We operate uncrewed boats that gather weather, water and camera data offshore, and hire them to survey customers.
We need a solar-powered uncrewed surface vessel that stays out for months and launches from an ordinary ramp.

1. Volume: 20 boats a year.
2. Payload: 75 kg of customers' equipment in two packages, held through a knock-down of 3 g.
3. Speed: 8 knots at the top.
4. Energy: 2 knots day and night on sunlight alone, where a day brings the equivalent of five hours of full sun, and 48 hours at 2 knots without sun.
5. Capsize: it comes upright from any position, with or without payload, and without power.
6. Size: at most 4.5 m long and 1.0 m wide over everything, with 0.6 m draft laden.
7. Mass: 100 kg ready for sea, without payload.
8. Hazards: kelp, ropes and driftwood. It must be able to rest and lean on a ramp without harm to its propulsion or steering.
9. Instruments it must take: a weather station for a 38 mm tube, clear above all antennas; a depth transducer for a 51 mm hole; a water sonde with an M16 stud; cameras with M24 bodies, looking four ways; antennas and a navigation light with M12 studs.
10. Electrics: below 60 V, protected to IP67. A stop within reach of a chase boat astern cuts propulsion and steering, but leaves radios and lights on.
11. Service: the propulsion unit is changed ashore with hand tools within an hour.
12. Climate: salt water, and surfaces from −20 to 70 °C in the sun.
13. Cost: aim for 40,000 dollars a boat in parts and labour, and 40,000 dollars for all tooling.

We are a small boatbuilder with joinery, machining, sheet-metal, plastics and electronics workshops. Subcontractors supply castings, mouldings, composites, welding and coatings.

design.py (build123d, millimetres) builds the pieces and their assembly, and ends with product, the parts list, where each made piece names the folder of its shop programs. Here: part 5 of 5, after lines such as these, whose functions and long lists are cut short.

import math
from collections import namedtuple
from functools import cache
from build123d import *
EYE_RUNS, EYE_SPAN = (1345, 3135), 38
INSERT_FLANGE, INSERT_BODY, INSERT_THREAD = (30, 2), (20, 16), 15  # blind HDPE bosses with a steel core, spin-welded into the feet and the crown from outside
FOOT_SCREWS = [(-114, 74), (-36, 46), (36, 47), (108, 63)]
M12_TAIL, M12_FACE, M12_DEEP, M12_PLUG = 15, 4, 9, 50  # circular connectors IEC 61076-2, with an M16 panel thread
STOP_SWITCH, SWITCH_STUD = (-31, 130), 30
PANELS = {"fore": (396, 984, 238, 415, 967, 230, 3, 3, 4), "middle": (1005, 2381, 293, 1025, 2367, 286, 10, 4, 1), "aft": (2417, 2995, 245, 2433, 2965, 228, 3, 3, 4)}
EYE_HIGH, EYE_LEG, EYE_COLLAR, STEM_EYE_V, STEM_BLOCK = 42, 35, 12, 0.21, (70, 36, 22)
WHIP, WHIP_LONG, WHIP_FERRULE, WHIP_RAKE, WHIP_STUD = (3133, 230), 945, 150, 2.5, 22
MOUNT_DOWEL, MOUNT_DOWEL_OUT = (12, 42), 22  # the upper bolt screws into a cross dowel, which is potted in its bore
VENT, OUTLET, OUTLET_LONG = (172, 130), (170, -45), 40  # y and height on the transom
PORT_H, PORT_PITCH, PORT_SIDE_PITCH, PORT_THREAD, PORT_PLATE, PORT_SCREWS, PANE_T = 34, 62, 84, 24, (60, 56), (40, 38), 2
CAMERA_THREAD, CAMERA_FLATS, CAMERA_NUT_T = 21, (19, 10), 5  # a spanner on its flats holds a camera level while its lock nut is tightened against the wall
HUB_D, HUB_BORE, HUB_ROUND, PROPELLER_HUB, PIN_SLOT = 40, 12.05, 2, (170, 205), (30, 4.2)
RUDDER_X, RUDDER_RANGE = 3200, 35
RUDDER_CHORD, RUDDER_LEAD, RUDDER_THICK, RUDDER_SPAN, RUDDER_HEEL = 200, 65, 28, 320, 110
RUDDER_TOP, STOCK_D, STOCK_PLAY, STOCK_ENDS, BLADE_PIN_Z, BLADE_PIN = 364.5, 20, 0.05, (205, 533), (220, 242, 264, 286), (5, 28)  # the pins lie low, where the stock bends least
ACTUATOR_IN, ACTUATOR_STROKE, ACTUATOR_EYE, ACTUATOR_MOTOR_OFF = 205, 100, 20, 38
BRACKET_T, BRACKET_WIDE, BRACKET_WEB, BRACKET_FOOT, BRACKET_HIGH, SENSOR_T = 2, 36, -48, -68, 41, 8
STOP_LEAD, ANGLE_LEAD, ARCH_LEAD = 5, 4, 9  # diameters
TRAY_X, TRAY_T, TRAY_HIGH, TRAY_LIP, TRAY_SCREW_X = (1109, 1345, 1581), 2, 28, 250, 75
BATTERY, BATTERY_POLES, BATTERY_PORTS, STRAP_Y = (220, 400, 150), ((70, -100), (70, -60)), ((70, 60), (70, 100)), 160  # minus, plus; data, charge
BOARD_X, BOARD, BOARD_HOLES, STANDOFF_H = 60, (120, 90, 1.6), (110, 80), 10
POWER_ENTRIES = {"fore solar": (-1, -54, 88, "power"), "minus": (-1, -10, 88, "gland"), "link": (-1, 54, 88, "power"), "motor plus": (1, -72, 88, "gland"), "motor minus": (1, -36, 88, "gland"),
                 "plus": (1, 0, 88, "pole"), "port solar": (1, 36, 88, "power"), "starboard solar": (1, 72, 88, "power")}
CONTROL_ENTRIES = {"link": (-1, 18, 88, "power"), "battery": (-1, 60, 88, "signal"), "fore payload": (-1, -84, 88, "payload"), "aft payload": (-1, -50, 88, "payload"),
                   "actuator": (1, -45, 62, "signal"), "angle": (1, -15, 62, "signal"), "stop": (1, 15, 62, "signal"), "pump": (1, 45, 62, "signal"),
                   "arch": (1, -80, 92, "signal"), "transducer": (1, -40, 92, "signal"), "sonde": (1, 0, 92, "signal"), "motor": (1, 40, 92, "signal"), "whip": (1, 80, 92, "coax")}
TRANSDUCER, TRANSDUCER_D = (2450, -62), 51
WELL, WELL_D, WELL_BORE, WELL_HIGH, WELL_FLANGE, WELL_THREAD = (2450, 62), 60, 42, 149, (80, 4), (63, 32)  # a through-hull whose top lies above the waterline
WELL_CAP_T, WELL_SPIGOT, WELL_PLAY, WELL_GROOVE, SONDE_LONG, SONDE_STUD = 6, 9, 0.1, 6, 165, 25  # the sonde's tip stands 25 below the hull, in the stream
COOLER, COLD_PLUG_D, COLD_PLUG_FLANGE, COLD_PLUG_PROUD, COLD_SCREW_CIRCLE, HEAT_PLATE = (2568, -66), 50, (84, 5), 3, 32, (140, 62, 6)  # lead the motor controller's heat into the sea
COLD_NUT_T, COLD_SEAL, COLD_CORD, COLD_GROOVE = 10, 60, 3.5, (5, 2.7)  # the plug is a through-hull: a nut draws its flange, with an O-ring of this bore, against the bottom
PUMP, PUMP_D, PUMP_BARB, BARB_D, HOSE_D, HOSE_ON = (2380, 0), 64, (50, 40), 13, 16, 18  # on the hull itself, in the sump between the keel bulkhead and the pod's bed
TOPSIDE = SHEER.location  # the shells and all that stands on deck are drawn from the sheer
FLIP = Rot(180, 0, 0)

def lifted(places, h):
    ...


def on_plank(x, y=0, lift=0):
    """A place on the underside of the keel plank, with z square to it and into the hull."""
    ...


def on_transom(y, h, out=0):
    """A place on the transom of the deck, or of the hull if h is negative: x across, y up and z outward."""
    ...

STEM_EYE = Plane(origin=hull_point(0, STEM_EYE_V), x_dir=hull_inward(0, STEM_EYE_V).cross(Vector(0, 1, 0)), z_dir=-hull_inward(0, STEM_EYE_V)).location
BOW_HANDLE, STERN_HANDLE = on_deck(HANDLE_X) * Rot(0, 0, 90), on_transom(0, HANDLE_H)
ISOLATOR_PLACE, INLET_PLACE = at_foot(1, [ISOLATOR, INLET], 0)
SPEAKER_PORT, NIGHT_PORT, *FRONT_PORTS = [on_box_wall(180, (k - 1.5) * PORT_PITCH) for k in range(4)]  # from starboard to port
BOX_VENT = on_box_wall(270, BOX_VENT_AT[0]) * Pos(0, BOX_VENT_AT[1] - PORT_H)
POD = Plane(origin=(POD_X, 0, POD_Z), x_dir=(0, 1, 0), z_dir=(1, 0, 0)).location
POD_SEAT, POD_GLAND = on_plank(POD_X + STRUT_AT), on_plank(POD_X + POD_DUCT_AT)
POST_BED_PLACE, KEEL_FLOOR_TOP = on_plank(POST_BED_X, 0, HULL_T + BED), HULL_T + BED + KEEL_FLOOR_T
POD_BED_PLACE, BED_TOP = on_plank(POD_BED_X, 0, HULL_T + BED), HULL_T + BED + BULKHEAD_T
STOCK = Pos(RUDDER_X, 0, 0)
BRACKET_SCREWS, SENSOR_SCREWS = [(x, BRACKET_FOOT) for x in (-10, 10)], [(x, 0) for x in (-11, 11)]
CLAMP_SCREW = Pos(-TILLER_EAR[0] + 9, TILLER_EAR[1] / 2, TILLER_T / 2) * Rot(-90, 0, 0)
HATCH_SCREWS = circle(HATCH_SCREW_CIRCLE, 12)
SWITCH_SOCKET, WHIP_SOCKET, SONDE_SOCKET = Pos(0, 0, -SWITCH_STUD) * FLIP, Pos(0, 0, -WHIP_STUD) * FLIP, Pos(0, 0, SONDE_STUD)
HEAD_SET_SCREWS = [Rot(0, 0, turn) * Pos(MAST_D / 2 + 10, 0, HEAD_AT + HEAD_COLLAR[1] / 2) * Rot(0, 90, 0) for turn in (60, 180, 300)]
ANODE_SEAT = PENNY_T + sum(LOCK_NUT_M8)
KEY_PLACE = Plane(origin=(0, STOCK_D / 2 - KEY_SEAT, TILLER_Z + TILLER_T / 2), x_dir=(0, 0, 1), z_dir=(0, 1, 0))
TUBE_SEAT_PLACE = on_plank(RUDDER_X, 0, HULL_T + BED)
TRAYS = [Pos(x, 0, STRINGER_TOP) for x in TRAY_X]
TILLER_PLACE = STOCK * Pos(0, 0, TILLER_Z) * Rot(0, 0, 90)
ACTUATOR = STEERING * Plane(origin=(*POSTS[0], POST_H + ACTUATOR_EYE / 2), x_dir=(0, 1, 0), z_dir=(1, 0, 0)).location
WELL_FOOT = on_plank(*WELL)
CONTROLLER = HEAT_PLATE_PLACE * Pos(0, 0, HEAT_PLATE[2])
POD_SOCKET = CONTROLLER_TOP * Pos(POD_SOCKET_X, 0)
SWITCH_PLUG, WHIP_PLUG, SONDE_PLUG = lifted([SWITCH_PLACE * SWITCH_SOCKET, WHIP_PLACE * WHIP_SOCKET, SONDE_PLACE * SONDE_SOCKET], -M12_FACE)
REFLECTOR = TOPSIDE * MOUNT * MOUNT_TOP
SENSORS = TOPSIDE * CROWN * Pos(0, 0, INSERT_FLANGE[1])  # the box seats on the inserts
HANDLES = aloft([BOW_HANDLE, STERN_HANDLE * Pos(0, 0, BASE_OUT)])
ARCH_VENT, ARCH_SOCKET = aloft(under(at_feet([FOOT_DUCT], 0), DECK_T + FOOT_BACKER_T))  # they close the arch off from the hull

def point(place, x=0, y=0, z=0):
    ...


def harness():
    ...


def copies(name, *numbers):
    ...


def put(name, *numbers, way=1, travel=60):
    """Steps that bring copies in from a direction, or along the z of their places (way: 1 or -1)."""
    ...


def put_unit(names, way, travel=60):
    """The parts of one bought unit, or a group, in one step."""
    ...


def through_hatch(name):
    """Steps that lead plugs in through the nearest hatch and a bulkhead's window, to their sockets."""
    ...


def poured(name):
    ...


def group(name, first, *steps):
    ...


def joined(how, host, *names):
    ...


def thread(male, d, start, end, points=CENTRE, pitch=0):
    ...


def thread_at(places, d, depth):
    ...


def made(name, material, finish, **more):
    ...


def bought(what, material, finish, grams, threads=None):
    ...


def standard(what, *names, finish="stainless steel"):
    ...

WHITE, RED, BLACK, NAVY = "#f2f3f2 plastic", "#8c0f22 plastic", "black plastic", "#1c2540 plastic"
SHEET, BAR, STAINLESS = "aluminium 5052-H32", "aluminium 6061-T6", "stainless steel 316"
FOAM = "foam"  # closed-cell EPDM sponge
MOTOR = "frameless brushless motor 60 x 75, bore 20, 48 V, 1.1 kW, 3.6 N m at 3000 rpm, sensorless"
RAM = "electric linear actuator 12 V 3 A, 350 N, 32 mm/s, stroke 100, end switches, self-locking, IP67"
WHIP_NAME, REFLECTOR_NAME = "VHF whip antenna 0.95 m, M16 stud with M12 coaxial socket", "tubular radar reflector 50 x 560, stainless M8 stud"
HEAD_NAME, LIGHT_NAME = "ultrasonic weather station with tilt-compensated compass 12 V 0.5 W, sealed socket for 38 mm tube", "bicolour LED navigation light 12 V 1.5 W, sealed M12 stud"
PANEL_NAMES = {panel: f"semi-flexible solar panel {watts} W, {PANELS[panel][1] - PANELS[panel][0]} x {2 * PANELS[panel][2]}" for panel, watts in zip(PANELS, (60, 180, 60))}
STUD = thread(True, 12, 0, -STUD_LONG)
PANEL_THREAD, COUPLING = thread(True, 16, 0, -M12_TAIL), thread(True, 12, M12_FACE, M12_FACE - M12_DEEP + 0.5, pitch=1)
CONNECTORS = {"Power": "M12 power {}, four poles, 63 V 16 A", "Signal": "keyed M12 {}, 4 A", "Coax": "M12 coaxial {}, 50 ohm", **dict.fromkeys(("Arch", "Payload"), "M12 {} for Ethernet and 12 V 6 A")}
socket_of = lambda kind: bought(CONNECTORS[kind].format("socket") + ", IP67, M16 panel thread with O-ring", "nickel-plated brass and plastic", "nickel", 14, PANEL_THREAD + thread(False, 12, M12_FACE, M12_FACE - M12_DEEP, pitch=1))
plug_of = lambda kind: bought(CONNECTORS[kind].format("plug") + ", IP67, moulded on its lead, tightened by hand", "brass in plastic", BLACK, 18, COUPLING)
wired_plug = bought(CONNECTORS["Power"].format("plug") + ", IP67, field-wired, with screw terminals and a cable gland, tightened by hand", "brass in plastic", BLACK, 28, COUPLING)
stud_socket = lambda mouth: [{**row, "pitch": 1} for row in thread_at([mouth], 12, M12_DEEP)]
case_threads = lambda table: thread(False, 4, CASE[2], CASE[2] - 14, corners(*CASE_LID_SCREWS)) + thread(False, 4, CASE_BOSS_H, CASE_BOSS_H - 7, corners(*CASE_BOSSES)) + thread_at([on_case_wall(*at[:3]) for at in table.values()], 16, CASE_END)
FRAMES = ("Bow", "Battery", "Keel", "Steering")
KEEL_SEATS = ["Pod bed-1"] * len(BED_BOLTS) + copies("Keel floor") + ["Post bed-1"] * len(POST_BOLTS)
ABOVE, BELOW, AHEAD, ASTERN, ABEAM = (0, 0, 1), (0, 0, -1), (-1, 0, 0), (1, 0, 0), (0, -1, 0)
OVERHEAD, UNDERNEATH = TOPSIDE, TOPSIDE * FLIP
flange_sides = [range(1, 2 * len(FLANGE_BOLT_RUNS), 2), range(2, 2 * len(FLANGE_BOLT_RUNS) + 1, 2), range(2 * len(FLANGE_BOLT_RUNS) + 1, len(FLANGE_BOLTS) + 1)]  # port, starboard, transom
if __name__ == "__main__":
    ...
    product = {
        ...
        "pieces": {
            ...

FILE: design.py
            **made("Battery tray", SHEET, "aluminium"), **made("Rail", SHEET, "aluminium"), **made("Power chassis", SHEET, "aluminium"), **made("Control chassis", SHEET, "aluminium"),
            **made("Interface board", "FR4", "green"), **made("Probe well", "PVC", "grey plastic"), **made("Well cap", "PVC", "grey plastic"),
            **made("Cold plug", BAR, "anodised aluminium"), **made("Heat plate", SHEET, "aluminium"), **made("Grease ring", "acetal (POM)", WHITE),
            **made("Pod housing", BAR, "black paint"), **made("Pod nose", BAR, "black paint"), **made("Pod tail", BAR, "black paint"),
            **made("Shaft", STAINLESS, "chrome"), **made("Propeller", BAR, "anodised aluminium"), **made("Strut", "aluminium 6063-T6", "black paint"),
            **made("Pod pad", BAR, "black paint"), **made("Pod backer", SHEET, "aluminium"),
            **made("Rudder blade", "ASA", WHITE), **made("Rudder stock", STAINLESS, "stainless steel"), **made("Rudder tube", "phenolic laminate", "brown plastic"), **made("Rudder bush", "acetal (POM)", WHITE),
            **made("Tube seat", "ASA", WHITE), **made("Tiller", BAR, "anodised aluminium"), **made("Steering plate", SHEET, "aluminium"), **made("Post", BAR, "aluminium"), **made("Sensor bracket", SHEET, "aluminium"),
            **made("Hatch frame", "ASA", WHITE), **made("Hatch gasket", FOAM, "black rubber"), **made("Hatch cover", "ASA", WHITE), **made("Screw pad", SHEET, "aluminium"), **made("Handle backer", SHEET, "aluminium"),
            **made("Arch base", "ASA", RED), **made("Arch", "HDPE", RED), **made("Foot plate", "ASA", RED), **made("Foot backer", SHEET, "aluminium"),
            **made("Foot spacer", "ASA", RED), **made("Foot seal", FOAM, "black rubber"), **made("Port gasket", FOAM, "black rubber"),
            **made("Stern frame", "ASA", WHITE), **made("Stern gasket", FOAM, "black rubber"), **made("Stern hatch", "ASA", BLACK), **made("Reflector mount", "ASA", BLACK),
            **made("Box pad", FOAM, "black rubber"), **made("Sensor box", "acetal (POM)", BLACK), **made("Port frame", "acetal (POM)", BLACK), **made("Lid", SHEET, "black paint"),
            **made("Pane", "acrylic", "clear"), **made("Bezel", SHEET, "black paint"), **made("Blank plate", SHEET, "black paint"), **made("Grille", SHEET, "black paint"),
            **made("Mast foot", BAR, "white paint"), **made("Mast", BAR, "white paint"),

            "Battery": bought("sealed lithium-ion battery module 48 V 3.5 kWh, IP67, with protection, thermistor, 60 A fuse, touch-safe poles, a CAN port and a fused charge port; takes charge after a cut-off and reconnects by itself",
                              "lithium-ion cells in a plastic case", "#24486e plastic", 15000, thread(False, 12, BATTERY[2] + M12_FACE, BATTERY[2] + M12_FACE - M12_DEEP, BATTERY_PORTS, 1)),
            **{f"{frame} {filler}": bought("filled methacrylate bonding resin, poured and cured in place", "resin", "light grey plastic", grams)
               for filler, weights in (("bond", (36, 52, 42, 38)), ("packing", (30, 33, 34, 31))) for frame, grams in zip(FRAMES, weights)},
            "Isolator": bought("battery isolator 60 V 100 A with moulded leads, IP67, M40 with O-ring", "copper in plastic", BLACK, 150, thread(True, 40, 0, -22)),
            "Charge inlet": bought("charging inlet 60 V 16 A with sealing cap, IP68, M24 with O-ring", "brass in plastic", BLACK, 35, thread(True, 24, 0, -20)),
            "Isolator nut": bought("lock nut M40 x 1.5", "nylon", BLACK, 6, thread(False, 40, 0, 7)), "Inlet nut": bought("lock nut M24 x 1.5", "nylon", BLACK, 3, thread(False, 24, 0, 6)),
            **{f"{kind} socket": socket_of(kind) for kind in CONNECTORS}, "Arch plug": plug_of("Arch"), **dict.fromkeys(("Power plug", "Charge plug"), wired_plug),
            **dict.fromkeys(("Signal plug", "Data plug", "Sonde plug", "Switch plug"), plug_of("Signal")), **dict.fromkeys(("Coax plug", "Whip plug"), plug_of("Coax")),
            "Payload cap": bought("sealing cap for an M12 socket, IP67, tightened by hand", "plastic", BLACK, 3, COUPLING),
            "Pole socket": bought("touch-safe single-pole socket 100 A, IP67, M16 panel thread with O-ring", "copper in plastic", BLACK, 25, PANEL_THREAD),
            **dict.fromkeys(("Pole plug", "Battery plug"), bought("touch-safe single-pole plug 100 A with latch, IP67", "copper in plastic", "orange plastic", 30)),
            "Pod plug": bought("motor plug with latch, three poles of 40 A and two for signals, IP68", "copper in plastic", "orange plastic", 35),
            "Strap": bought("cam buckle strap 25 x 1000, 2.5 kN", "fabric", "black fabric", 66),
            "Payload strap": bought("cam buckle strap 25 x 1200, 2.5 kN", "fabric", "black fabric", 72),
            "Power container": bought("IP67 enclosure 400 x 236 x 110 with eight M16 entries and brass inserts", "PC", "light grey plastic", 1070, case_threads(POWER_ENTRIES)),
            "Control container": bought("IP67 enclosure 400 x 236 x 110 with thirteen M16 entries and brass inserts", "PC", "light grey plastic", 1070, case_threads(CONTROL_ENTRIES)),
            "Container lid": bought("enclosure lid 400 x 236 with foamed-in gasket", "PC", "clear", 450),
            "Container lid screw": bought("knurled thumb screw M4 x 30, DIN 464, A4", "stainless steel", "stainless steel", 10, thread(True, 4, 0, -30)),
            "Charger": bought("solar tracking boost charger 48 V 200 W, powered by its panel, which starts on a dead bus and holds 54.6 V", "potted electronics", "aluminium", 190),
            "Fuse block": bought("fused bus bar 58 V, 40 A motor way and four 10 A ways", "copper in plastic", BLACK, 180),
            "Converter": bought("DC converter 48 V to 12 V 150 W", "potted electronics", "aluminium", 260),
            "Motor controller": bought("brushless motor controller 60 V, 30 A, 70 A peak, IP68, cooled through its base, with CAN and leak input", "potted electronics", "blue paint", 280),
            "Contactor": bought("sealed contactor 60 V 80 A, coil 12 V 2 W", "copper in plastic", BLACK, 130),
            "Autopilot": bought("autopilot with inertial and wave sensor, Ethernet, CAN and serial ports, 5 V 2 W", "electronics in a plastic case", "orange plastic", 75),
            "Computer": bought("camera computer 12 V 10 W", "electronics in an aluminium case", "black paint", 280),
            "Modem": bought("wireless LAN and network switch with switched, powered ports, 12 V 2 W", "electronics in an aluminium case", "aluminium", 130),
            "Transceiver": bought("VHF AIS transceiver 12 V 2 W", "electronics in a plastic case", "dark grey plastic", 150),
            "Standoff": bought("male-female hexagon standoff M3 x 10 + 6", "brass", "brass", 2.2, thread(True, 3, 0, -6) + thread(False, 3, STANDOFF_H, STANDOFF_H - 7)),
            "Transducer": bought("through-hull depth, speed and temperature transducer 12 V 1 W, 51 mm", "plastic", BLACK, 450, thread(True, TRANSDUCER_D, 0, 90)),
            "Transducer nut": bought("hull nut for a 51 mm transducer", "plastic", BLACK, 40, thread(False, TRANSDUCER_D, 0, 16)),
            "Sonde": bought("water quality sonde 12 V 0.5 W, M16 stud with O-ring and M12 socket", "plastic", "blue plastic", 320, thread(True, 16, 0, SONDE_STUD) + stud_socket(SONDE_SOCKET)),
            "Well nut": bought("hull nut M63 x 1.5", "nylon", BLACK, 24, thread(False, WELL_THREAD[0], 0, 12)),
            "Cold nut": bought("hull nut M50 x 1.5", "glass-filled nylon", BLACK, 16, thread(False, COLD_PLUG_D, 0, COLD_NUT_T)),
            "Bilge pump": bought("automatic bilge pump 12 V 2 A with leak probe", "plastic", "#d8dde2 plastic", 280),
            "Outlet": bought("skin fitting M16 with check valve, for 13 mm hose", "glass-filled nylon", WHITE, 12, thread(True, 16, 0, -18)),
            "Hose end": bought("bilge hose 13 x 16", "rubber", "white rubber", 1.5),
            "Hose clamp": bought("one-ear hose clamp 16 mm, 7 wide", "stainless steel", "stainless steel", 3),
            **{name: bought(f"latching cable clip for {d} mm, with a foot for bonding", "nylon", BLACK, grams)
               for name, d, grams in (("Deck cable clip", STOP_LEAD, 0.9), ("Plate cable clip", ANGLE_LEAD, 0.8), ("Sill cable clip", ARCH_LEAD, 1.2), ("Sill hose clip", HOSE_D, 1.8))},
            "Stator": bought(MOTOR, "laminated silicon steel and copper", "steel", 780), "End winding": bought(MOTOR, "copper, potted", "copper", 24),
            "Rotor": bought(MOTOR, "steel with neodymium magnets", "nickel", 590),
            "Shaft seal": bought("rotary shaft seal 12 x 22 x 7, type A, nbr, stainless spring", "rubber", "black rubber", 4.1),  # the chamber between the two is packed with waterproof grease
            "Leak probe": bought("water leak probe, two electrodes", "plastic", BLACK, 1),
            "Stock seal": bought("rotary shaft seal 20 x 35 x 7, type A, nbr, stainless spring", "rubber", "black rubber", 9),
            "Anode nut": bought("propeller cone anode M8", "zinc", "zinc", 100, thread(False, 8, ANODE_SEAT, 24)),
            "Pod anode": bought("bar anode 110 x 18 x 16, two holes", "zinc", "zinc", 175),  # it seats on bare metal, and guards pad, strut and pod
            "Wave washer": bought("bearing preload wave washer 27 x 21 x 0.3, three waves", "spring steel", "steel", 0.5) | {"flexible": True},
            "Pad O-ring": bought("O-ring, 415 round, cord 2.5, NBR 70", "rubber", "black rubber", 2.5), "Lid O-ring": bought("O-ring, 1320 round, cord 2.5, NBR 70", "rubber", "black rubber", 8),
            "Blade pin": bought("solid dowel pin ISO 2338 5 m6 x 28, A4", STAINLESS, "stainless steel", 4.3),
            "Key": bought("parallel key 6 x 6 x 14, form A, DIN 6885", "stainless steel", "stainless steel", 3.6),
            "Actuator case": bought(RAM, "aluminium and zinc", "aluminium", 450), "Actuator motor": bought(RAM, "steel", "black paint", 273), "Actuator rod": bought(RAM, "stainless steel", "chrome", 277),
            "Shoulder screw": bought("shoulder screw 8 x 20, M6, ISO 7379, A4", "stainless steel", "stainless steel", 15, thread(True, 6, -2.6, -11)),
            "Angle sensor": bought("potted magnetic angle sensor 5 V 15 mA", "plastic", BLACK, 12, thread(False, 3, SENSOR_T, SENSOR_T - 6, SENSOR_SCREWS)),
            "Fore panel": bought(PANEL_NAMES["fore"], "plastic laminate", WHITE, 650), "Fore cells": bought(PANEL_NAMES["fore"], "silicon", NAVY, 150),
            "Middle panel": bought(PANEL_NAMES["middle"], "plastic laminate", WHITE, 1850), "Middle cells": bought(PANEL_NAMES["middle"], "silicon", NAVY, 450),
            "Aft panel": bought(PANEL_NAMES["aft"], "plastic laminate", WHITE, 650), "Aft cells": bought(PANEL_NAMES["aft"], "silicon", NAVY, 150),
            "Fore tape": bought("self-adhesive reclosable tape 25 x 2.5, both halves, 2.9 m", "plastic", WHITE, 58),
            **{f"{panel} carrier": bought(f"pultruded carbon flat bar 25 x 2.5, {metres} m", "carbon fibre in epoxy", BLACK, grams) for panel, metres, grams in (("Middle", 5.5, 530), ("Aft", 2.5, 240))},
            "Junction box": bought("solar junction box with deck entry, ribbon plugs and bypass diode, IP68", "plastic", BLACK, 35),
            "Lead plug": bought("in-line solar connector pair 30 A on an adhesive saddle, IP68", "plastic", BLACK, 25),
            "Handle": bought("grab handle, 20 mm tube, 194 centres, on two foot plates", STAINLESS, "polished stainless steel", 260),
            **{name: bought(f"U-bolt M6 with {seat}, 38 centres", STAINLESS, "polished stainless steel", grams, thread(True, 6, -12, -EYE_LEG, [(-EYE_SPAN / 2, 0), (EYE_SPAN / 2, 0)]))
               for name, seat, grams in (("Side eye", "collars", 42), ("Stem eye", "base plate", 56))},
            "Arch insert": bought("spin-weld boss 20 x 16 with flange 30 x 2 and a moulded-in blind A4 insert M8", "HDPE", BLACK, 13, thread(False, 8, INSERT_FLANGE[1], INSERT_FLANGE[1] - INSERT_THREAD)),
            "Mount nut": bought("cross dowel M8, 12 x 42, A4", "stainless steel", "stainless steel", 33, thread_at([Pos(-MOUNT_DOWEL[0] / 2, 0) * Rot(0, -90, 0)], 8, MOUNT_DOWEL[0])),
            "Mount seal": bought("bonded seal M8, 8.7 x 14 x 1, A4 and nitrile", "stainless steel", "stainless steel", 0.6),
            "Stop switch": bought("latching two-pole stop switch 16 mm with O-ring and M12 socket, 12 V 5 A, IP67", "stainless steel", "stainless steel", 45, thread(True, 16, 0, -SWITCH_STUD) + stud_socket(SWITCH_SOCKET)),
            "Whip base": bought(WHIP_NAME, "nylon and brass", WHITE, 130, thread(True, 16, 0, -WHIP_STUD) + stud_socket(WHIP_SOCKET)), "Whip coil": bought(WHIP_NAME, "copper in stainless steel", "stainless steel", 42),
            "Whip cap": bought(WHIP_NAME, "plastic", BLACK, 8), "Whip": bought(WHIP_NAME, "stainless steel", "stainless steel", 45),
            "Vent": bought("membrane vent M12 with O-ring, IP68", "plastic", BLACK, 6, thread(True, 12, 0, -16)),
            "Arch vent": bought("membrane vent M16 with O-ring, IP68", "plastic", BLACK, 7, thread(True, 16, 0, -10)),
            "Reflector foot": bought(REFLECTOR_NAME, "plastic", BLACK, 50, thread(True, 8, 0, -16)), "Reflector tube": bought(REFLECTOR_NAME, "acrylic", "clear", 170),
            "Reflector vanes": bought(REFLECTOR_NAME, "aluminium", "aluminium", 80), "Reflector cap": bought(REFLECTOR_NAME, "plastic", BLACK, 25),
            "Camera": bought("bullet camera 5 V 1 W, M24", "aluminium and glass", "black paint", 40, thread(True, PORT_THREAD, -0.5, -CAMERA_THREAD)),
            "Night camera": bought("low-light bullet camera 5 V 1.5 W, M24", "aluminium and glass", "black paint", 45, thread(True, PORT_THREAD, -0.5, -CAMERA_THREAD)),
            "Speaker": bought("waterproof hailing speaker with microphone 5 W, M24", "plastic", BLACK, 35, thread(True, PORT_THREAD, 0, -CAMERA_THREAD)),
            "Camera nut": bought("lock nut M24 x 1.5, 5 thick", "nickel-plated brass", "nickel", 14, thread(False, PORT_THREAD, 0, CAMERA_NUT_T)),
            "Box vent": bought("membrane vent M6 with O-ring, IP68", "plastic", BLACK, 1, thread(True, 6, 0, -8)),
            "Sensor hub": bought("camera hub with Ethernet, GNSS receiver, and satellite, cellular and 900 MHz modems, 12 V 6 W", "electronics in an aluminium case", "aluminium", 340),
            "Weather head": bought(HEAD_NAME, "plastic", WHITE, 500, thread_at(lifted(HEAD_SET_SCREWS, -3), 5, 7)), "Wind transducer": bought(HEAD_NAME, "ceramic in rubber", BLACK, 6),
            "Light base": bought(LIGHT_NAME, "plastic", BLACK, 30, STUD), "Red lens": bought(LIGHT_NAME, "PC", "#e01818 plastic", 8), "Green lens": bought(LIGHT_NAME, "PC", "#0f5a32 plastic", 8),
            "Satellite antenna": bought("satellite stub antenna, sealed M12 stud", "plastic", BLACK, 70, STUD), "Cellular antenna": bought("cellular stub antenna, sealed M12 stud", "plastic", WHITE, 90, STUD),
            "Radio antenna": bought("900 MHz fin antenna, sealed M12 stud", "plastic", BLACK, 50, STUD), "Position antenna": bought("GNSS puck antenna, sealed M12 stud", "plastic", WHITE, 60, STUD),
            **dict.fromkeys(("Keel washer", "Mount washer", "Propeller washer"), bought("large washer ISO7093 M8, 24 x 2, A4", "stainless steel", "stainless steel", 6.3)),
            "Whip washer": bought("large washer ISO7093 M16, 50 x 3, A4", "stainless steel", "stainless steel", 41),
            "Stem eye seal": bought("sealing washer 12 x 6 x 4, EPDM", "rubber", "black rubber", 0.4),
            "Flange spacer": bought("round spacer 10 x 6.4 x 5", "nylon", BLACK, 0.3),
            "Flange nut": bought("nylon-insert flange nut DIN 6926 M5, A4", "stainless steel", "stainless steel", 2, thread(False, 5, 0, 5)),
            **dict.fromkeys(("Side eye nut", "Stem eye nut"), bought("nylon-insert flange nut DIN 6926 M6, A4", "stainless steel", "stainless steel", 3.6, thread(False, 6, 0, 6))),
            "Cable grommet": bought("push-in grommet for a 20 mm hole", "rubber", "black rubber", 1),
            "Steering washer": bought("thick washer DIN 7349 M6, 17 x 3, A4", "stainless steel", "stainless steel", 4.6),
            "Steering shim": bought("laminated peel washer 18 x 6.4, peeled to the gap, 0 to 6", "polyester", "yellow plastic", 0.9),
            "Bond lug": bought("crimp ring terminal M4, 2.5 mm2", "tinned copper", "aluminium", 1), "Bond washer": bought("serrated lock washer DIN 6798 M4, A4", "stainless steel", "stainless steel", 0.1),
            "Panel washer": bought("large washer ISO7093 M4, 12 x 1, A4", "stainless steel", "stainless steel", 0.8),

            # Standard fasteners are A4; those in tapped metal are set with medium threadlocker, which also keeps the sea out of their threads
            **standard("ISO7380 M3x12", "Port screw"), **standard("ISO7380 M4x14", "Panel screw"), **standard("ISO7380 M4x12", "Tube screw", "Mast screw"), **standard("ISO7380 M4x16", "Well screw", "Lid screw"),
            **standard("ISO7380 M4x20", "Foot screw"), **standard("ISO7380 M5x25", "Stern screw"), **standard("ISO7380 M5x35", "Flange bolt"), **standard("ISO7380 M6x20", "Handle bolt"), **standard("ISO7380 M6x35", "Long handle bolt"),
            **standard("ISO4762 M3x6", "Module screw", "Board screw", "Sensor screw", "Controller screw"), **standard("ISO4762 M3x8", "Hub screw"), **standard("ISO4762 M4x6", "Bond screw"), **standard("ISO4762 M4x8", "Chassis screw", "Bracket screw"), **standard("ISO4762 M4x16", "Nose screw", "Tail screw"),
            **standard("ISO4762 M5x8", "Container screw"), **standard("ISO4762 M5x20", "Anode screw"), **standard("ISO4762 M6x16", "Post screw"), **standard("ISO4762 M6x25", "Clamp screw"), **standard("ISO4762 M6x30", "Steering bolt"),
            **standard("ISO4017 M8x25", "Box bolt"), **standard("ISO4017 M8x30", "Pod bolt", "Foot bolt"), **standard("ISO4017 M8x40", "Keel bolt", "Mount bolt"), **standard("ISO4017 M8x50", "Long keel bolt"),
            **standard("ISO7380 M4x10", "Hatch screw"), **standard("INSERT M4x8", "Hatch insert", finish="brass"), **standard("ISO10642 M5x16", "Cold screw"), **standard("ISO4026 M5x10", "Head set screw"), **standard("TAPPING 4.2x19", "Stringer screw", "Floor screw"),
            **standard("ISO7040 M6", "Steering nut"), **standard("ISO7040 M8", "Propeller nut"),
            **standard("ISO4035 M12", "Vent nut", "Stud nut"), **standard("ISO4035 M16x1.5", "Sonde nut", "Outlet nut", "Switch nut", "Whip nut"), **standard("ISO7089 M8", "Pod washer", "Foot washer", "Box washer"),
            **standard("ISO2338 4x24", "Drive pin"), **standard("MAGNET 6x2.5", "Magnet", finish="nickel"),
            **standard("BEARING 6001", "Bearing inner ring", "Bearing outer ring"), **standard("GLAND M16", "Container gland", "Pod gland", finish=BLACK),
            **standard("ORING 60x3.5", "Cold O-ring", finish="black rubber"), **standard("ORING 56x2.5", "Nose O-ring", finish="black rubber"), **standard("ORING 52x2.5", "Tail O-ring", finish="black rubber"), **standard("ORING 38x2.5", "Well O-ring", finish="black rubber"),
        },
        "bodies": {
            "boat": ["Hull-1"],
            "propeller": ["Shaft-1", "Rotor-1", *copies("Bearing inner ring"), "Drive pin-1", "Propeller-1", "Propeller washer-1", "Propeller nut-1", "Anode nut-1"],
            "rudder": ["Rudder stock-1", "Rudder blade-1", *copies("Blade pin"), "Tiller-1", "Key-1", "Clamp screw-1", "Magnet-1", "Shoulder screw-2"],
            "actuator": ["Actuator case-1", "Actuator motor-1"],
            "ram": ["Actuator rod-1"],
        },
        "joins": [
            *joined("glue", "Hull-1", "Fore flange-1", "Aft flange-1", "Keel", "Stem block", "Stringer", *[f"{frame} bond" for frame in FRAMES], "Pod bed", "Post bed", "Keel floor", "Rudder floor", "Tube seat"),
            *[[f"{frame} bulkhead-1", f"{frame} {filler}-1", "glue"] for frame in FRAMES for filler in ("bond", "packing")], *joined("glue", "Battery bond-1", "Stringer"),
            *joined("glue", "Deck-1", "Fore flange-2", "Aft flange-2", "Arch base", "Hatch frame", "Stern frame", "Screw pad", "Junction box", "Lead plug", "Fore beam", "Battery beam", "Container beam", "Handle beam"),
            *joined("glue", "Fore flange-1", "Aft flange-1"), *joined("glue", "Fore flange-2", "Aft flange-2"), *joined("glue", "Fore seal-1", "Aft seal"),
            *joined("glue", "Tube seat-1", "Rudder tube"), *joined("glue", "Mast foot-1", "Mast"), *joined("weld", "Strut-1", "Pod housing", "Pod pad"),  # TIG, all round, and leak-tested before the pod is bored
            *joined("glue", "Arch base-1", "Foot spacer"), *joined("glue", "Hull-1", "Bilge pump"),  # only the pump's strainer is bonded, and the pump clips out of it
            *joined("glue", "Deck-1", "Deck cable clip"), *joined("glue", "Steering plate-1", "Plate cable clip"), *joined("glue", "Steering bulkhead-1", "Sill cable clip", "Sill hose clip"),
            *joined("glue", "Mast foot-1", "Mast screw"), *joined("glue", "Handle-1", "Long handle bolt"), *joined("glue", "Handle beam-1", "Long handle bolt"), *joined("glue", "Handle-2", "Handle bolt"),
            *[[washer_copy, other, "glue"] for washer_copy, *others in zip(copies("Keel washer"), copies("Keel bolt") + copies("Long keel bolt"), KEEL_SEATS) for other in others],
            *[[screw_copy, f"Foot plate-{k // len(FOOT_SCREWS) + 1}", "glue"] for k, screw_copy in enumerate(copies("Foot screw"))],
            *joined("glue", "Hull-1", "Transducer", "Outlet", "Probe well", "Cold plug"), *joined("glue", "Deck-1", "Handle-1", "Foot backer"), *joined("glue", "Lid-1", "Mast foot"),
            *joined("glue", "Arch base-1", "Handle-2", "Foot plate", "Whip base", "Reflector mount"), *joined("glue", "Reflector mount-1", "Mount nut"), *joined("glue", "Deck-1", "Mount washer"),
            # Transducers and cells come potted and laminated in their units
            *joined("glue", "Weather head-1", "Wind transducer"),
            *[[f"{panel.title()} cells-1", f"{panel.title()} panel-1", "glue"] for panel in PANELS],
            # One half of the tape sticks to the deck and the other to the fore panel. The panels over the hatches are bonded to their carriers only, and lift off flat once their screws are out
            *joined("glue", "Fore tape-1", "Deck", "Fore panel"), *[[f"{panel} carrier-1", f"{panel} panel-1", "glue"] for panel in ("Middle", "Aft")],
            *joined("glue", "Pod housing-1", "Stator", "Leak probe"), *joined("glue", "Shaft-1", "Rotor"), *joined("glue", "Rudder stock-1", "Magnet"),
            *joined("glue", "Rudder blade-1", "Rudder stock", "Blade pin"),  # bedded in sealant, which keeps the sea out of the crevices
            *joined("press", "Shaft-1", "Bearing inner ring", "Drive pin"), *joined("press", "Pod tail-1", "Shaft seal"),
            *joined("press", "Rudder tube-1", "Rudder bush", "Stock seal"), *joined("press", "Rudder stock-1", "Blade pin"),
            *joined("press", "Lid-1", "Cable grommet"), *[[insert, f"Hatch frame-{k // len(HATCH_SCREWS) + 1}", "press"] for k, insert in enumerate(copies("Hatch insert"))],  # melted in
            *joined("press", "Battery-1", "Battery plug"), *joined("press", "Pole socket-1", "Pole plug"), *joined("press", "Motor controller-1", "Pod plug"),  # pushed on until they latch
            *joined("press", "Bilge pump-1", "Hose end-1"), *joined("press", "Outlet-1", "Hose end-2"), *[[clamp, hose, "clamp"] for clamp, hose in zip(copies("Hose clamp"), copies("Hose end"))],
            *joined("clamp", "Rudder stock-1", "Tiller"),
            *joined("weld", "Arch-1", "Arch insert"),  # spun in under pressure until flange and body have fused with the wall; the arch is then leak-tested
            *joined("tie", "Battery-1", "Strap"), *joined("tie", "Battery tray-2", "Strap"),
            *joined("tie", "Battery tray-1", *copies("Payload strap", 1, 2)), *joined("tie", "Battery tray-3", *copies("Payload strap", 3, 4)),  # webbing drawn tight by a cam buckle
        ],
        "joints": [
            {"name": "propeller", "type": "hinge", "on": "boat", "moves": "propeller", "at": list(point(POD, z=sum(PROPELLER_HUB) / 2)), "axis": [1, 0, 0]},
            {"name": "rudder", "type": "hinge", "on": "boat", "moves": "rudder", "at": list(point(STOCK, z=RUDDER_TOP)), "axis": [0, 0, 1], "range": [-RUDDER_RANGE, RUDDER_RANGE]},
            {"name": "actuator swing", "type": "hinge", "on": "boat", "moves": "actuator", "at": list(point(ACTUATOR)), "axis": [0, 0, 1], "range": [-5, 1]},
            {"name": "actuator stroke", "type": "slide", "on": "actuator", "moves": "ram", "at": list(point(ACTUATOR)), "axis": [1, 0, 0], "range": [-ACTUATOR_STROKE / 2, ACTUATOR_STROKE / 2]},
        ],
        "loops": [{"between": ["ram", "rudder"], "at": list(point(ACTUATOR, z=ACTUATOR_IN + ACTUATOR_STROKE / 2)), "axis": [0, 0, 1]}],
        "drives": [
            {"joint": "propeller", "by": ["Stator-1", "Rotor-1"], "rated": 3.6, "peak": 9, "speed": 18000},
            {"joint": "rudder", "by": ["Actuator case-1", "Actuator rod-1"], "rated": 23, "peak": 29, "speed": 20},  # the actuator's 350 N on the tiller, hard over and amidships
        ],
        "tools": [{"on": "Battery tray-3", "at": list(point(TRAYS[2], z=TRAY_T)), "payload_kg": 75}],  # the payload is spread over the trays
        "balances": True,
        # 48 V bus: battery, its 60 A fuse, the isolator on deck, 8 mm leads to the fuse block; three chargers of 4 A from the panels. With the isolator open the battery is cut off.
        #   after the battery has cut off, the chargers start from their panels and charge it through its poles; it reconnects, and the boat starts up with its links on
        #   shore charge, 16 A: the inlet on deck, straight to the battery's fused charge port
        #   propeller motor, 25 A and 60 A peak: 40 A fuse, contactor, motor controller; one cable through the strut has the three phases and the leak probe's pair
        #   the controller's 36 W of loss go through heat plate and cold plug into the sea; the green lead bonds these to the pod's anode
        # 12 V, 12 A: converter, over the grey link cable to the interface board, with the two cores of the contactor's coil. Each way on the board has a self-resetting fuse of its own.
        #   rudder actuator, 3 A: one pole of the stop switch and the board's bridge, whose shunt the controller watches: it chops at 3.7 A and reports the current
        #   contactor coil, 0.2 A: the other pole and the board's watchdog switch, so that the stop cuts the drives and leaves radios and light alive
        #   bilge pump, 2 A: the board's switch; computer with transducer and sonde, 1 A: the first switched 4 A outlet, which the autopilot turns on for ten minutes an hour
        #   modem, and over its ports the transceiver and the sensor hub (GNSS, radios, cameras, speaker, weather head, light), 1.9 A, and the two payload sockets, 1.5 A: the second switched 4 A outlet
        #   at low charge the autopilot drops the first outlet and the payload, and wakes the second ten minutes an hour: 7 W in all, or 0.17 kWh a day, against 0.3 from one hour of sun
        # 5 V, 1 A: the board's regulator, for its controller, the autopilot and the rudder's angle sensor.
        # Data: the modem's switch joins autopilot, computer, transceiver and sensor hub by Ethernet, so that fixes, waypoints and a remote stop reach the autopilot.
        #   The heading comes the same way, from the compass in the weather head, far from the motor's leads.
        #   From the autopilot a serial line goes to the board (rudder, contactor, pump, outlets), and CAN to the motor controller (throttle, leak) and the battery (charge, temperature).
        # Every lead from the deck ends in a plug, which a hand reaches through a hatch. Sonde, stop switch and whip have sockets, and take their leads once their nuts are on;
        #   the solar leads pass the deck bare, and their plugs are wired on below it.
        "cables": harness(),
        "order": [
            {"put": ["Hull-1"]}, *put("Keel", way=BELOW), *put("Pod bed", way=POD_BED_PLACE, travel=400), *put("Post bed", way=POST_BED_PLACE, travel=400), *put("Keel floor", travel=400),
            *put("Keel washer"), *put("Keel bolt"), *put("Long keel bolt"),
            *put("Rudder floor", way=ABOVE, travel=300), *put("Stringer", way=ABOVE, travel=400),
            *[step for frame in FRAMES for step in poured(f"{frame} bond") + put(f"{frame} bulkhead", way=ABOVE, travel=450) + poured(f"{frame} packing")],
            *put("Stem block", way=TOPSIDE * STEM_EYE * FLIP, travel=200), *put("Stem eye seal"), *put("Stem eye", way=TOPSIDE * STEM_EYE), *put("Stem eye nut", travel=200),
            *put("Fore flange", 1, way=OVERHEAD, travel=250), *put("Aft flange", 1, way=OVERHEAD, travel=250),
            *put("Transducer", way=on_plank(*TRANSDUCER) * FLIP, travel=130), *put("Transducer nut", way=WELL_FOOT, travel=130), *put("Probe well", way=WELL_FOOT * FLIP, travel=170), *put("Well nut", way=WELL_FOOT, travel=170),
            *group("cooler", "Cold plug", *put("Cold O-ring", way=CONTROLLER)), *put_unit(["@cooler"], on_plank(*COOLER) * FLIP), *put("Cold nut", way=CONTROLLER),
            *put("Heat plate", way=CONTROLLER), *put("Cold screw"), *put("Motor controller", way=CONTROLLER), *put("Controller screw"),
            *group("probe", "Well cap", *put("Well O-ring", way=WELL_FOOT * FLIP), *put("Sonde", way=WELL_FOOT * FLIP), *put("Sonde nut", way=WELL_FOOT)), *put_unit(["@probe"], WELL_FOOT, 200), *put("Well screw"), *put("Sonde plug", way=SONDE_PLUG),
            *put("Bilge pump", way=ABOVE), *put("Outlet", way=TOPSIDE * on_transom(*OUTLET)), *put("Outlet nut", way=TOPSIDE * on_transom(*OUTLET) * FLIP),
            *put("Hose end", travel=40), *put("Hose clamp", travel=40),

            *group("rotor", "Shaft", *put("Rotor", way=AHEAD, travel=100), *put_unit(["Bearing inner ring-1", "Bearing outer ring-1"], AHEAD), *put_unit(["Bearing inner ring-2", "Bearing outer ring-2"], ASTERN, 100)),
            *group("tail", "Pod tail", *put("Tail O-ring", way=AHEAD), *put("Wave washer", way=AHEAD), *put("Shaft seal", 1), *put("Grease ring", way=ASTERN), *put("Shaft seal", 2)),
            *group("nose", "Pod nose", *put("Nose O-ring", way=ASTERN)),
            *group("pod", "Pod housing", *put("Strut", way=ABOVE), *put("Pod pad", way=ABOVE), *put_unit(["Stator", "End winding"], AHEAD, 110), *put("Leak probe", way=ASTERN),
                   *put_unit(["@tail"], ASTERN), *put("Tail screw"), *put_unit(["@rotor"], AHEAD, 230), *put_unit(["@nose"], AHEAD), *put("Nose screw"),
                   *put("Drive pin", way=ABOVE), *put("Propeller", way=ASTERN), *put("Propeller washer", way=ASTERN), *put("Propeller nut", way=ASTERN), *put("Anode nut", way=ASTERN),
                   *put("Pod gland", way=ABOVE), *put("Pod anode", way=BELOW, travel=30), *put("Anode screw", travel=30), *put("Pad O-ring", way=POD_SEAT)),
            {"put": ["@pod"], "path": [[0, 0, -13], [0, -500, 0]]}, *put("Pod backer", way=POD_SEAT), *put("Pod washer"), *put("Pod bolt"), *put("Pod plug", way=POD_SOCKET),
            *put("Bond lug"), *put("Bond washer"), *put("Bond screw"),

            *group("tube", "Rudder tube", *put("Stock seal", 1, way=ABOVE), *put("Stock seal", 2, way=ABOVE), *put("Rudder bush")),
            *group("steering", "Steering plate", *put("Post"), *put("Post screw"), *put_unit(["@tube"], ABOVE, 200), *put("Tube screw")),
            *put("Tube seat", way=TUBE_SEAT_PLACE), *put_unit(["@steering"], ABOVE, 300), *put("Floor screw"), *put("Steering shim", way=ABOVE, travel=300),
            {"put": copies("Steering bolt"), "path": [[40, 0, 0], [0, -190, 0], [0, 0, 300]]}, *put("Steering washer"), *put("Steering nut"),
            *put("Rudder blade", way=ABEAM, travel=400), *group("stock", "Rudder stock", *put("Key", way=STOCK * KEY_PLACE.location), *put("Magnet", way=ABOVE)), *put_unit(["@stock"], ABOVE, 400), *put("Blade pin"),
            *put("Tiller", way=ABOVE), *put("Clamp screw", way=TILLER_PLACE * CLAMP_SCREW), *put_unit(["Actuator case", "Actuator motor", "Actuator rod"], ABOVE, 100), *put("Shoulder screw"),
            *group("angle sensor", "Sensor bracket", *put("Angle sensor", way=BELOW), *put("Sensor screw")), *put_unit(["@angle sensor"], ABOVE), *put("Bracket screw"),
            *put("Plate cable clip", way=ABOVE, travel=300), {"put": copies("Sill cable clip") + copies("Sill hose clip"), "path": [[0, 0, 10], [-60, 0, 0], [0, 0, 300]]},

            *put("Battery tray", travel=400), *put("Rail", travel=400), *put("Stringer screw"), *put("Battery", way=ABOVE, travel=400), {"put": copies("Strap") + copies("Payload strap"), "in_place": "tied"},
            *put("Power container", way=ABOVE, travel=400), *put("Control container", way=ABOVE, travel=400), *put("Container screw", travel=150), *put("Container gland", travel=30),
            *put("Power socket", travel=30), *put("Signal socket", travel=30), *put("Coax socket", travel=30), *put("Pole socket", travel=30), *put("Payload socket", travel=30), *put("Payload cap", travel=20),
            *put("Power chassis", way=ABOVE, travel=150), *put("Control chassis", way=ABOVE, travel=150), *put("Chassis screw", travel=150), *put("Charger", travel=150),
            *put_unit(["Fuse block", "Converter", "Contactor", "Autopilot", "Computer", "Modem", "Transceiver"], ABOVE, 150), *put("Module screw", travel=150),
            *put("Standoff", travel=150), *put("Interface board", way=ABOVE, travel=150), *put("Board screw", travel=150), *put("Container lid"), *put("Container lid screw"),

            *group("arch", "Arch", *put("Arch insert", travel=30)),

            *group("deck", "Deck", *put("Handle beam", way=HANDLES[0] * FLIP, travel=200), *[step for name in ("Fore beam", "Battery beam", "Container beam") for step in put(name, way=UNDERNEATH, travel=200)],
                   *put("Fore flange", 2, way=UNDERNEATH), *put("Aft flange", 2, way=UNDERNEATH), *put("Hatch frame", way=-1, travel=200), *put("Hatch insert"), *put("Screw pad", way=-1, travel=200),
                   *put("Stern frame", way=UNDERNEATH, travel=200), *put("Deck cable clip", way=UNDERNEATH, travel=200), *put("Arch base", way=OVERHEAD, travel=200),
                   *put("Foot backer", 1, way=-1), *put("Foot backer", 2), *put("Foot plate", 1), *put("Foot plate", 2, way=-1), *put("Foot screw"),
                   *put("Foot spacer", 1), *put("Foot spacer", 2, way=-1), *put("Foot seal", 1), *put("Foot seal", 2, way=-1),
                   *put_unit(["@arch"], OVERHEAD, 250), *put("Foot washer"), *put("Foot bolt"), *put("Arch vent", way=ARCH_VENT), *put("Arch socket", way=ARCH_SOCKET), *put("Arch plug", way=ARCH_SOCKET),
                   *put("Handle"), *put("Handle backer", way=-1), *put("Handle bolt"), *put("Long handle bolt"), *put("Junction box"),
                   *put("Isolator", way=TOPSIDE * ISOLATOR_PLACE), *put("Isolator nut", way=TOPSIDE * ISOLATOR_PLACE * FLIP), *put("Charge inlet", way=TOPSIDE * INLET_PLACE), *put("Inlet nut", way=TOPSIDE * INLET_PLACE * FLIP),
                   *put("Reflector mount", way=TOPSIDE * STERN_HANDLE), *put("Mount nut", way=ABEAM), *put("Mount washer"), *put("Mount seal"), *put("Mount bolt"),
                   *put("Vent", way=TOPSIDE * STERN_HANDLE), *put("Vent nut", way=TOPSIDE * STERN_HANDLE * FLIP),
                   *put_unit(["Whip base", "Whip coil", "Whip cap", "Whip"], OVERHEAD), *put("Whip washer", way=UNDERNEATH), *put("Whip nut", way=UNDERNEATH), *put("Whip plug", way=UNDERNEATH)),
            *put("Fore seal", way=OVERHEAD, travel=250), *put("Aft seal", way=OVERHEAD, travel=250), *put("Flange spacer", travel=40), *put_unit(["@deck"], OVERHEAD, 300),
            *[step for side in flange_sides for step in put("Flange bolt", *side, travel=40)], *put("Flange nut"), *put("Side eye", 1, 3), *put("Side eye", 2, 4), *put("Side eye nut"),
            *put("Stern gasket", way=OVERHEAD), *group("stern hatch", "Stern hatch", *put("Stop switch", way=OVERHEAD), *put("Switch nut", way=UNDERNEATH), *put("Switch plug", way=UNDERNEATH)), *put_unit(["@stern hatch"], OVERHEAD, 150), *put("Stern screw"),
            *put_unit(["Reflector foot", "Reflector tube", "Reflector vanes", "Reflector cap"], REFLECTOR, 20),

            *put("Box pad", way=OVERHEAD), *put("Sensor box", way=OVERHEAD), *put("Box washer", travel=80), *put("Box bolt", travel=100),
            *put("Camera"), *put("Night camera", way=SENSORS * NIGHT_PORT), *put("Speaker", way=SENSORS * SPEAKER_PORT), *put("Camera nut", travel=42), *put("Box vent", way=SENSORS * BOX_VENT),
            *put("Sensor hub", way=OVERHEAD, travel=80), *put("Hub screw", travel=80),
            *put("Port frame"), *put("Port gasket"), *put("Pane"), *put("Bezel"), *put("Blank plate"), *put("Grille", way=SENSORS * SPEAKER_PORT), *put("Port screw"), *put("Lid O-ring", way=OVERHEAD),
            *group("lid", "Lid", *put("Cable grommet", way=UNDERNEATH), *put("Mast foot", way=OVERHEAD), *put("Mast screw"), *put("Mast", way=OVERHEAD), *put_unit(["Light base", "Red lens", "Green lens"], OVERHEAD),
                   *put_unit(["Satellite antenna", "Cellular antenna", "Radio antenna", "Position antenna"], OVERHEAD), *put("Stud nut"),
                   *put_unit(["Weather head", "Wind transducer"], OVERHEAD), *put("Head set screw")),
            *put_unit(["@lid"], OVERHEAD), *put("Lid screw"),
            *[step for kind in ("Power", "Signal", "Coax", "Pole") for step in through_hatch(f"{kind} plug")], *put_unit(["Battery plug", "Data plug", "Charge plug"], ABOVE, 400),
            *put("Hatch gasket"), *put("Hatch cover"), *put("Hatch screw"),
            *put("Fore tape", way=OVERHEAD), *put_unit(["Fore panel", "Fore cells"], OVERHEAD),
            *[step for panel in ("Middle", "Aft") for step in group(f"{panel} array", f"{panel} carrier", *put_unit([f"{panel} panel", f"{panel} cells"], OVERHEAD)) + put_unit([f"@{panel} array"], OVERHEAD)],
            *put("Panel washer"), *put("Panel screw"), *put("Lead plug", way=OVERHEAD),
        ],
        "show": [
            {"move": {"propeller": 720}, "seconds": 1.2, "steady": True},
            {"move": {"propeller": 1800, "rudder": RUDDER_RANGE}, "seconds": 1.6, "steady": True},
            {"move": {"propeller": 3600, "rudder": -RUDDER_RANGE}, "seconds": 2.6, "steady": True},
            {"move": {"propeller": 4680, "rudder": 0}, "seconds": 1.6, "steady": True},
        ],
        "carries": [{"on": copies("Battery tray"), "newtons": 736}],
        "spec": {
            "size": [None, 890, None], "grams": 100000, "watts": 1100,
            "volts": 48, "ip": 67,
            "loads": [{"on": "Rudder blade-1", "newtons": 600, "way": [0, 1, 0], "at": [RUDDER_X, -RUDDER_THICK / 2, RUDDER_TOP - RUDDER_SPAN / 2]},  # hard over at 8 knots
                      {"on": "Battery tray-3", "newtons": 1100, "way": list(ABOVE), "at": list(point(TRAYS[2], z=TRAY_T))},  # half of the payload hangs in its straps at 3 g, in a knock-down
                      {"on": "Propeller-1", "newtons": 350, "way": list(AHEAD), "at": list(point(POD, z=PROPELLER_HUB[1]))}],  # full thrust from rest
        },
    }
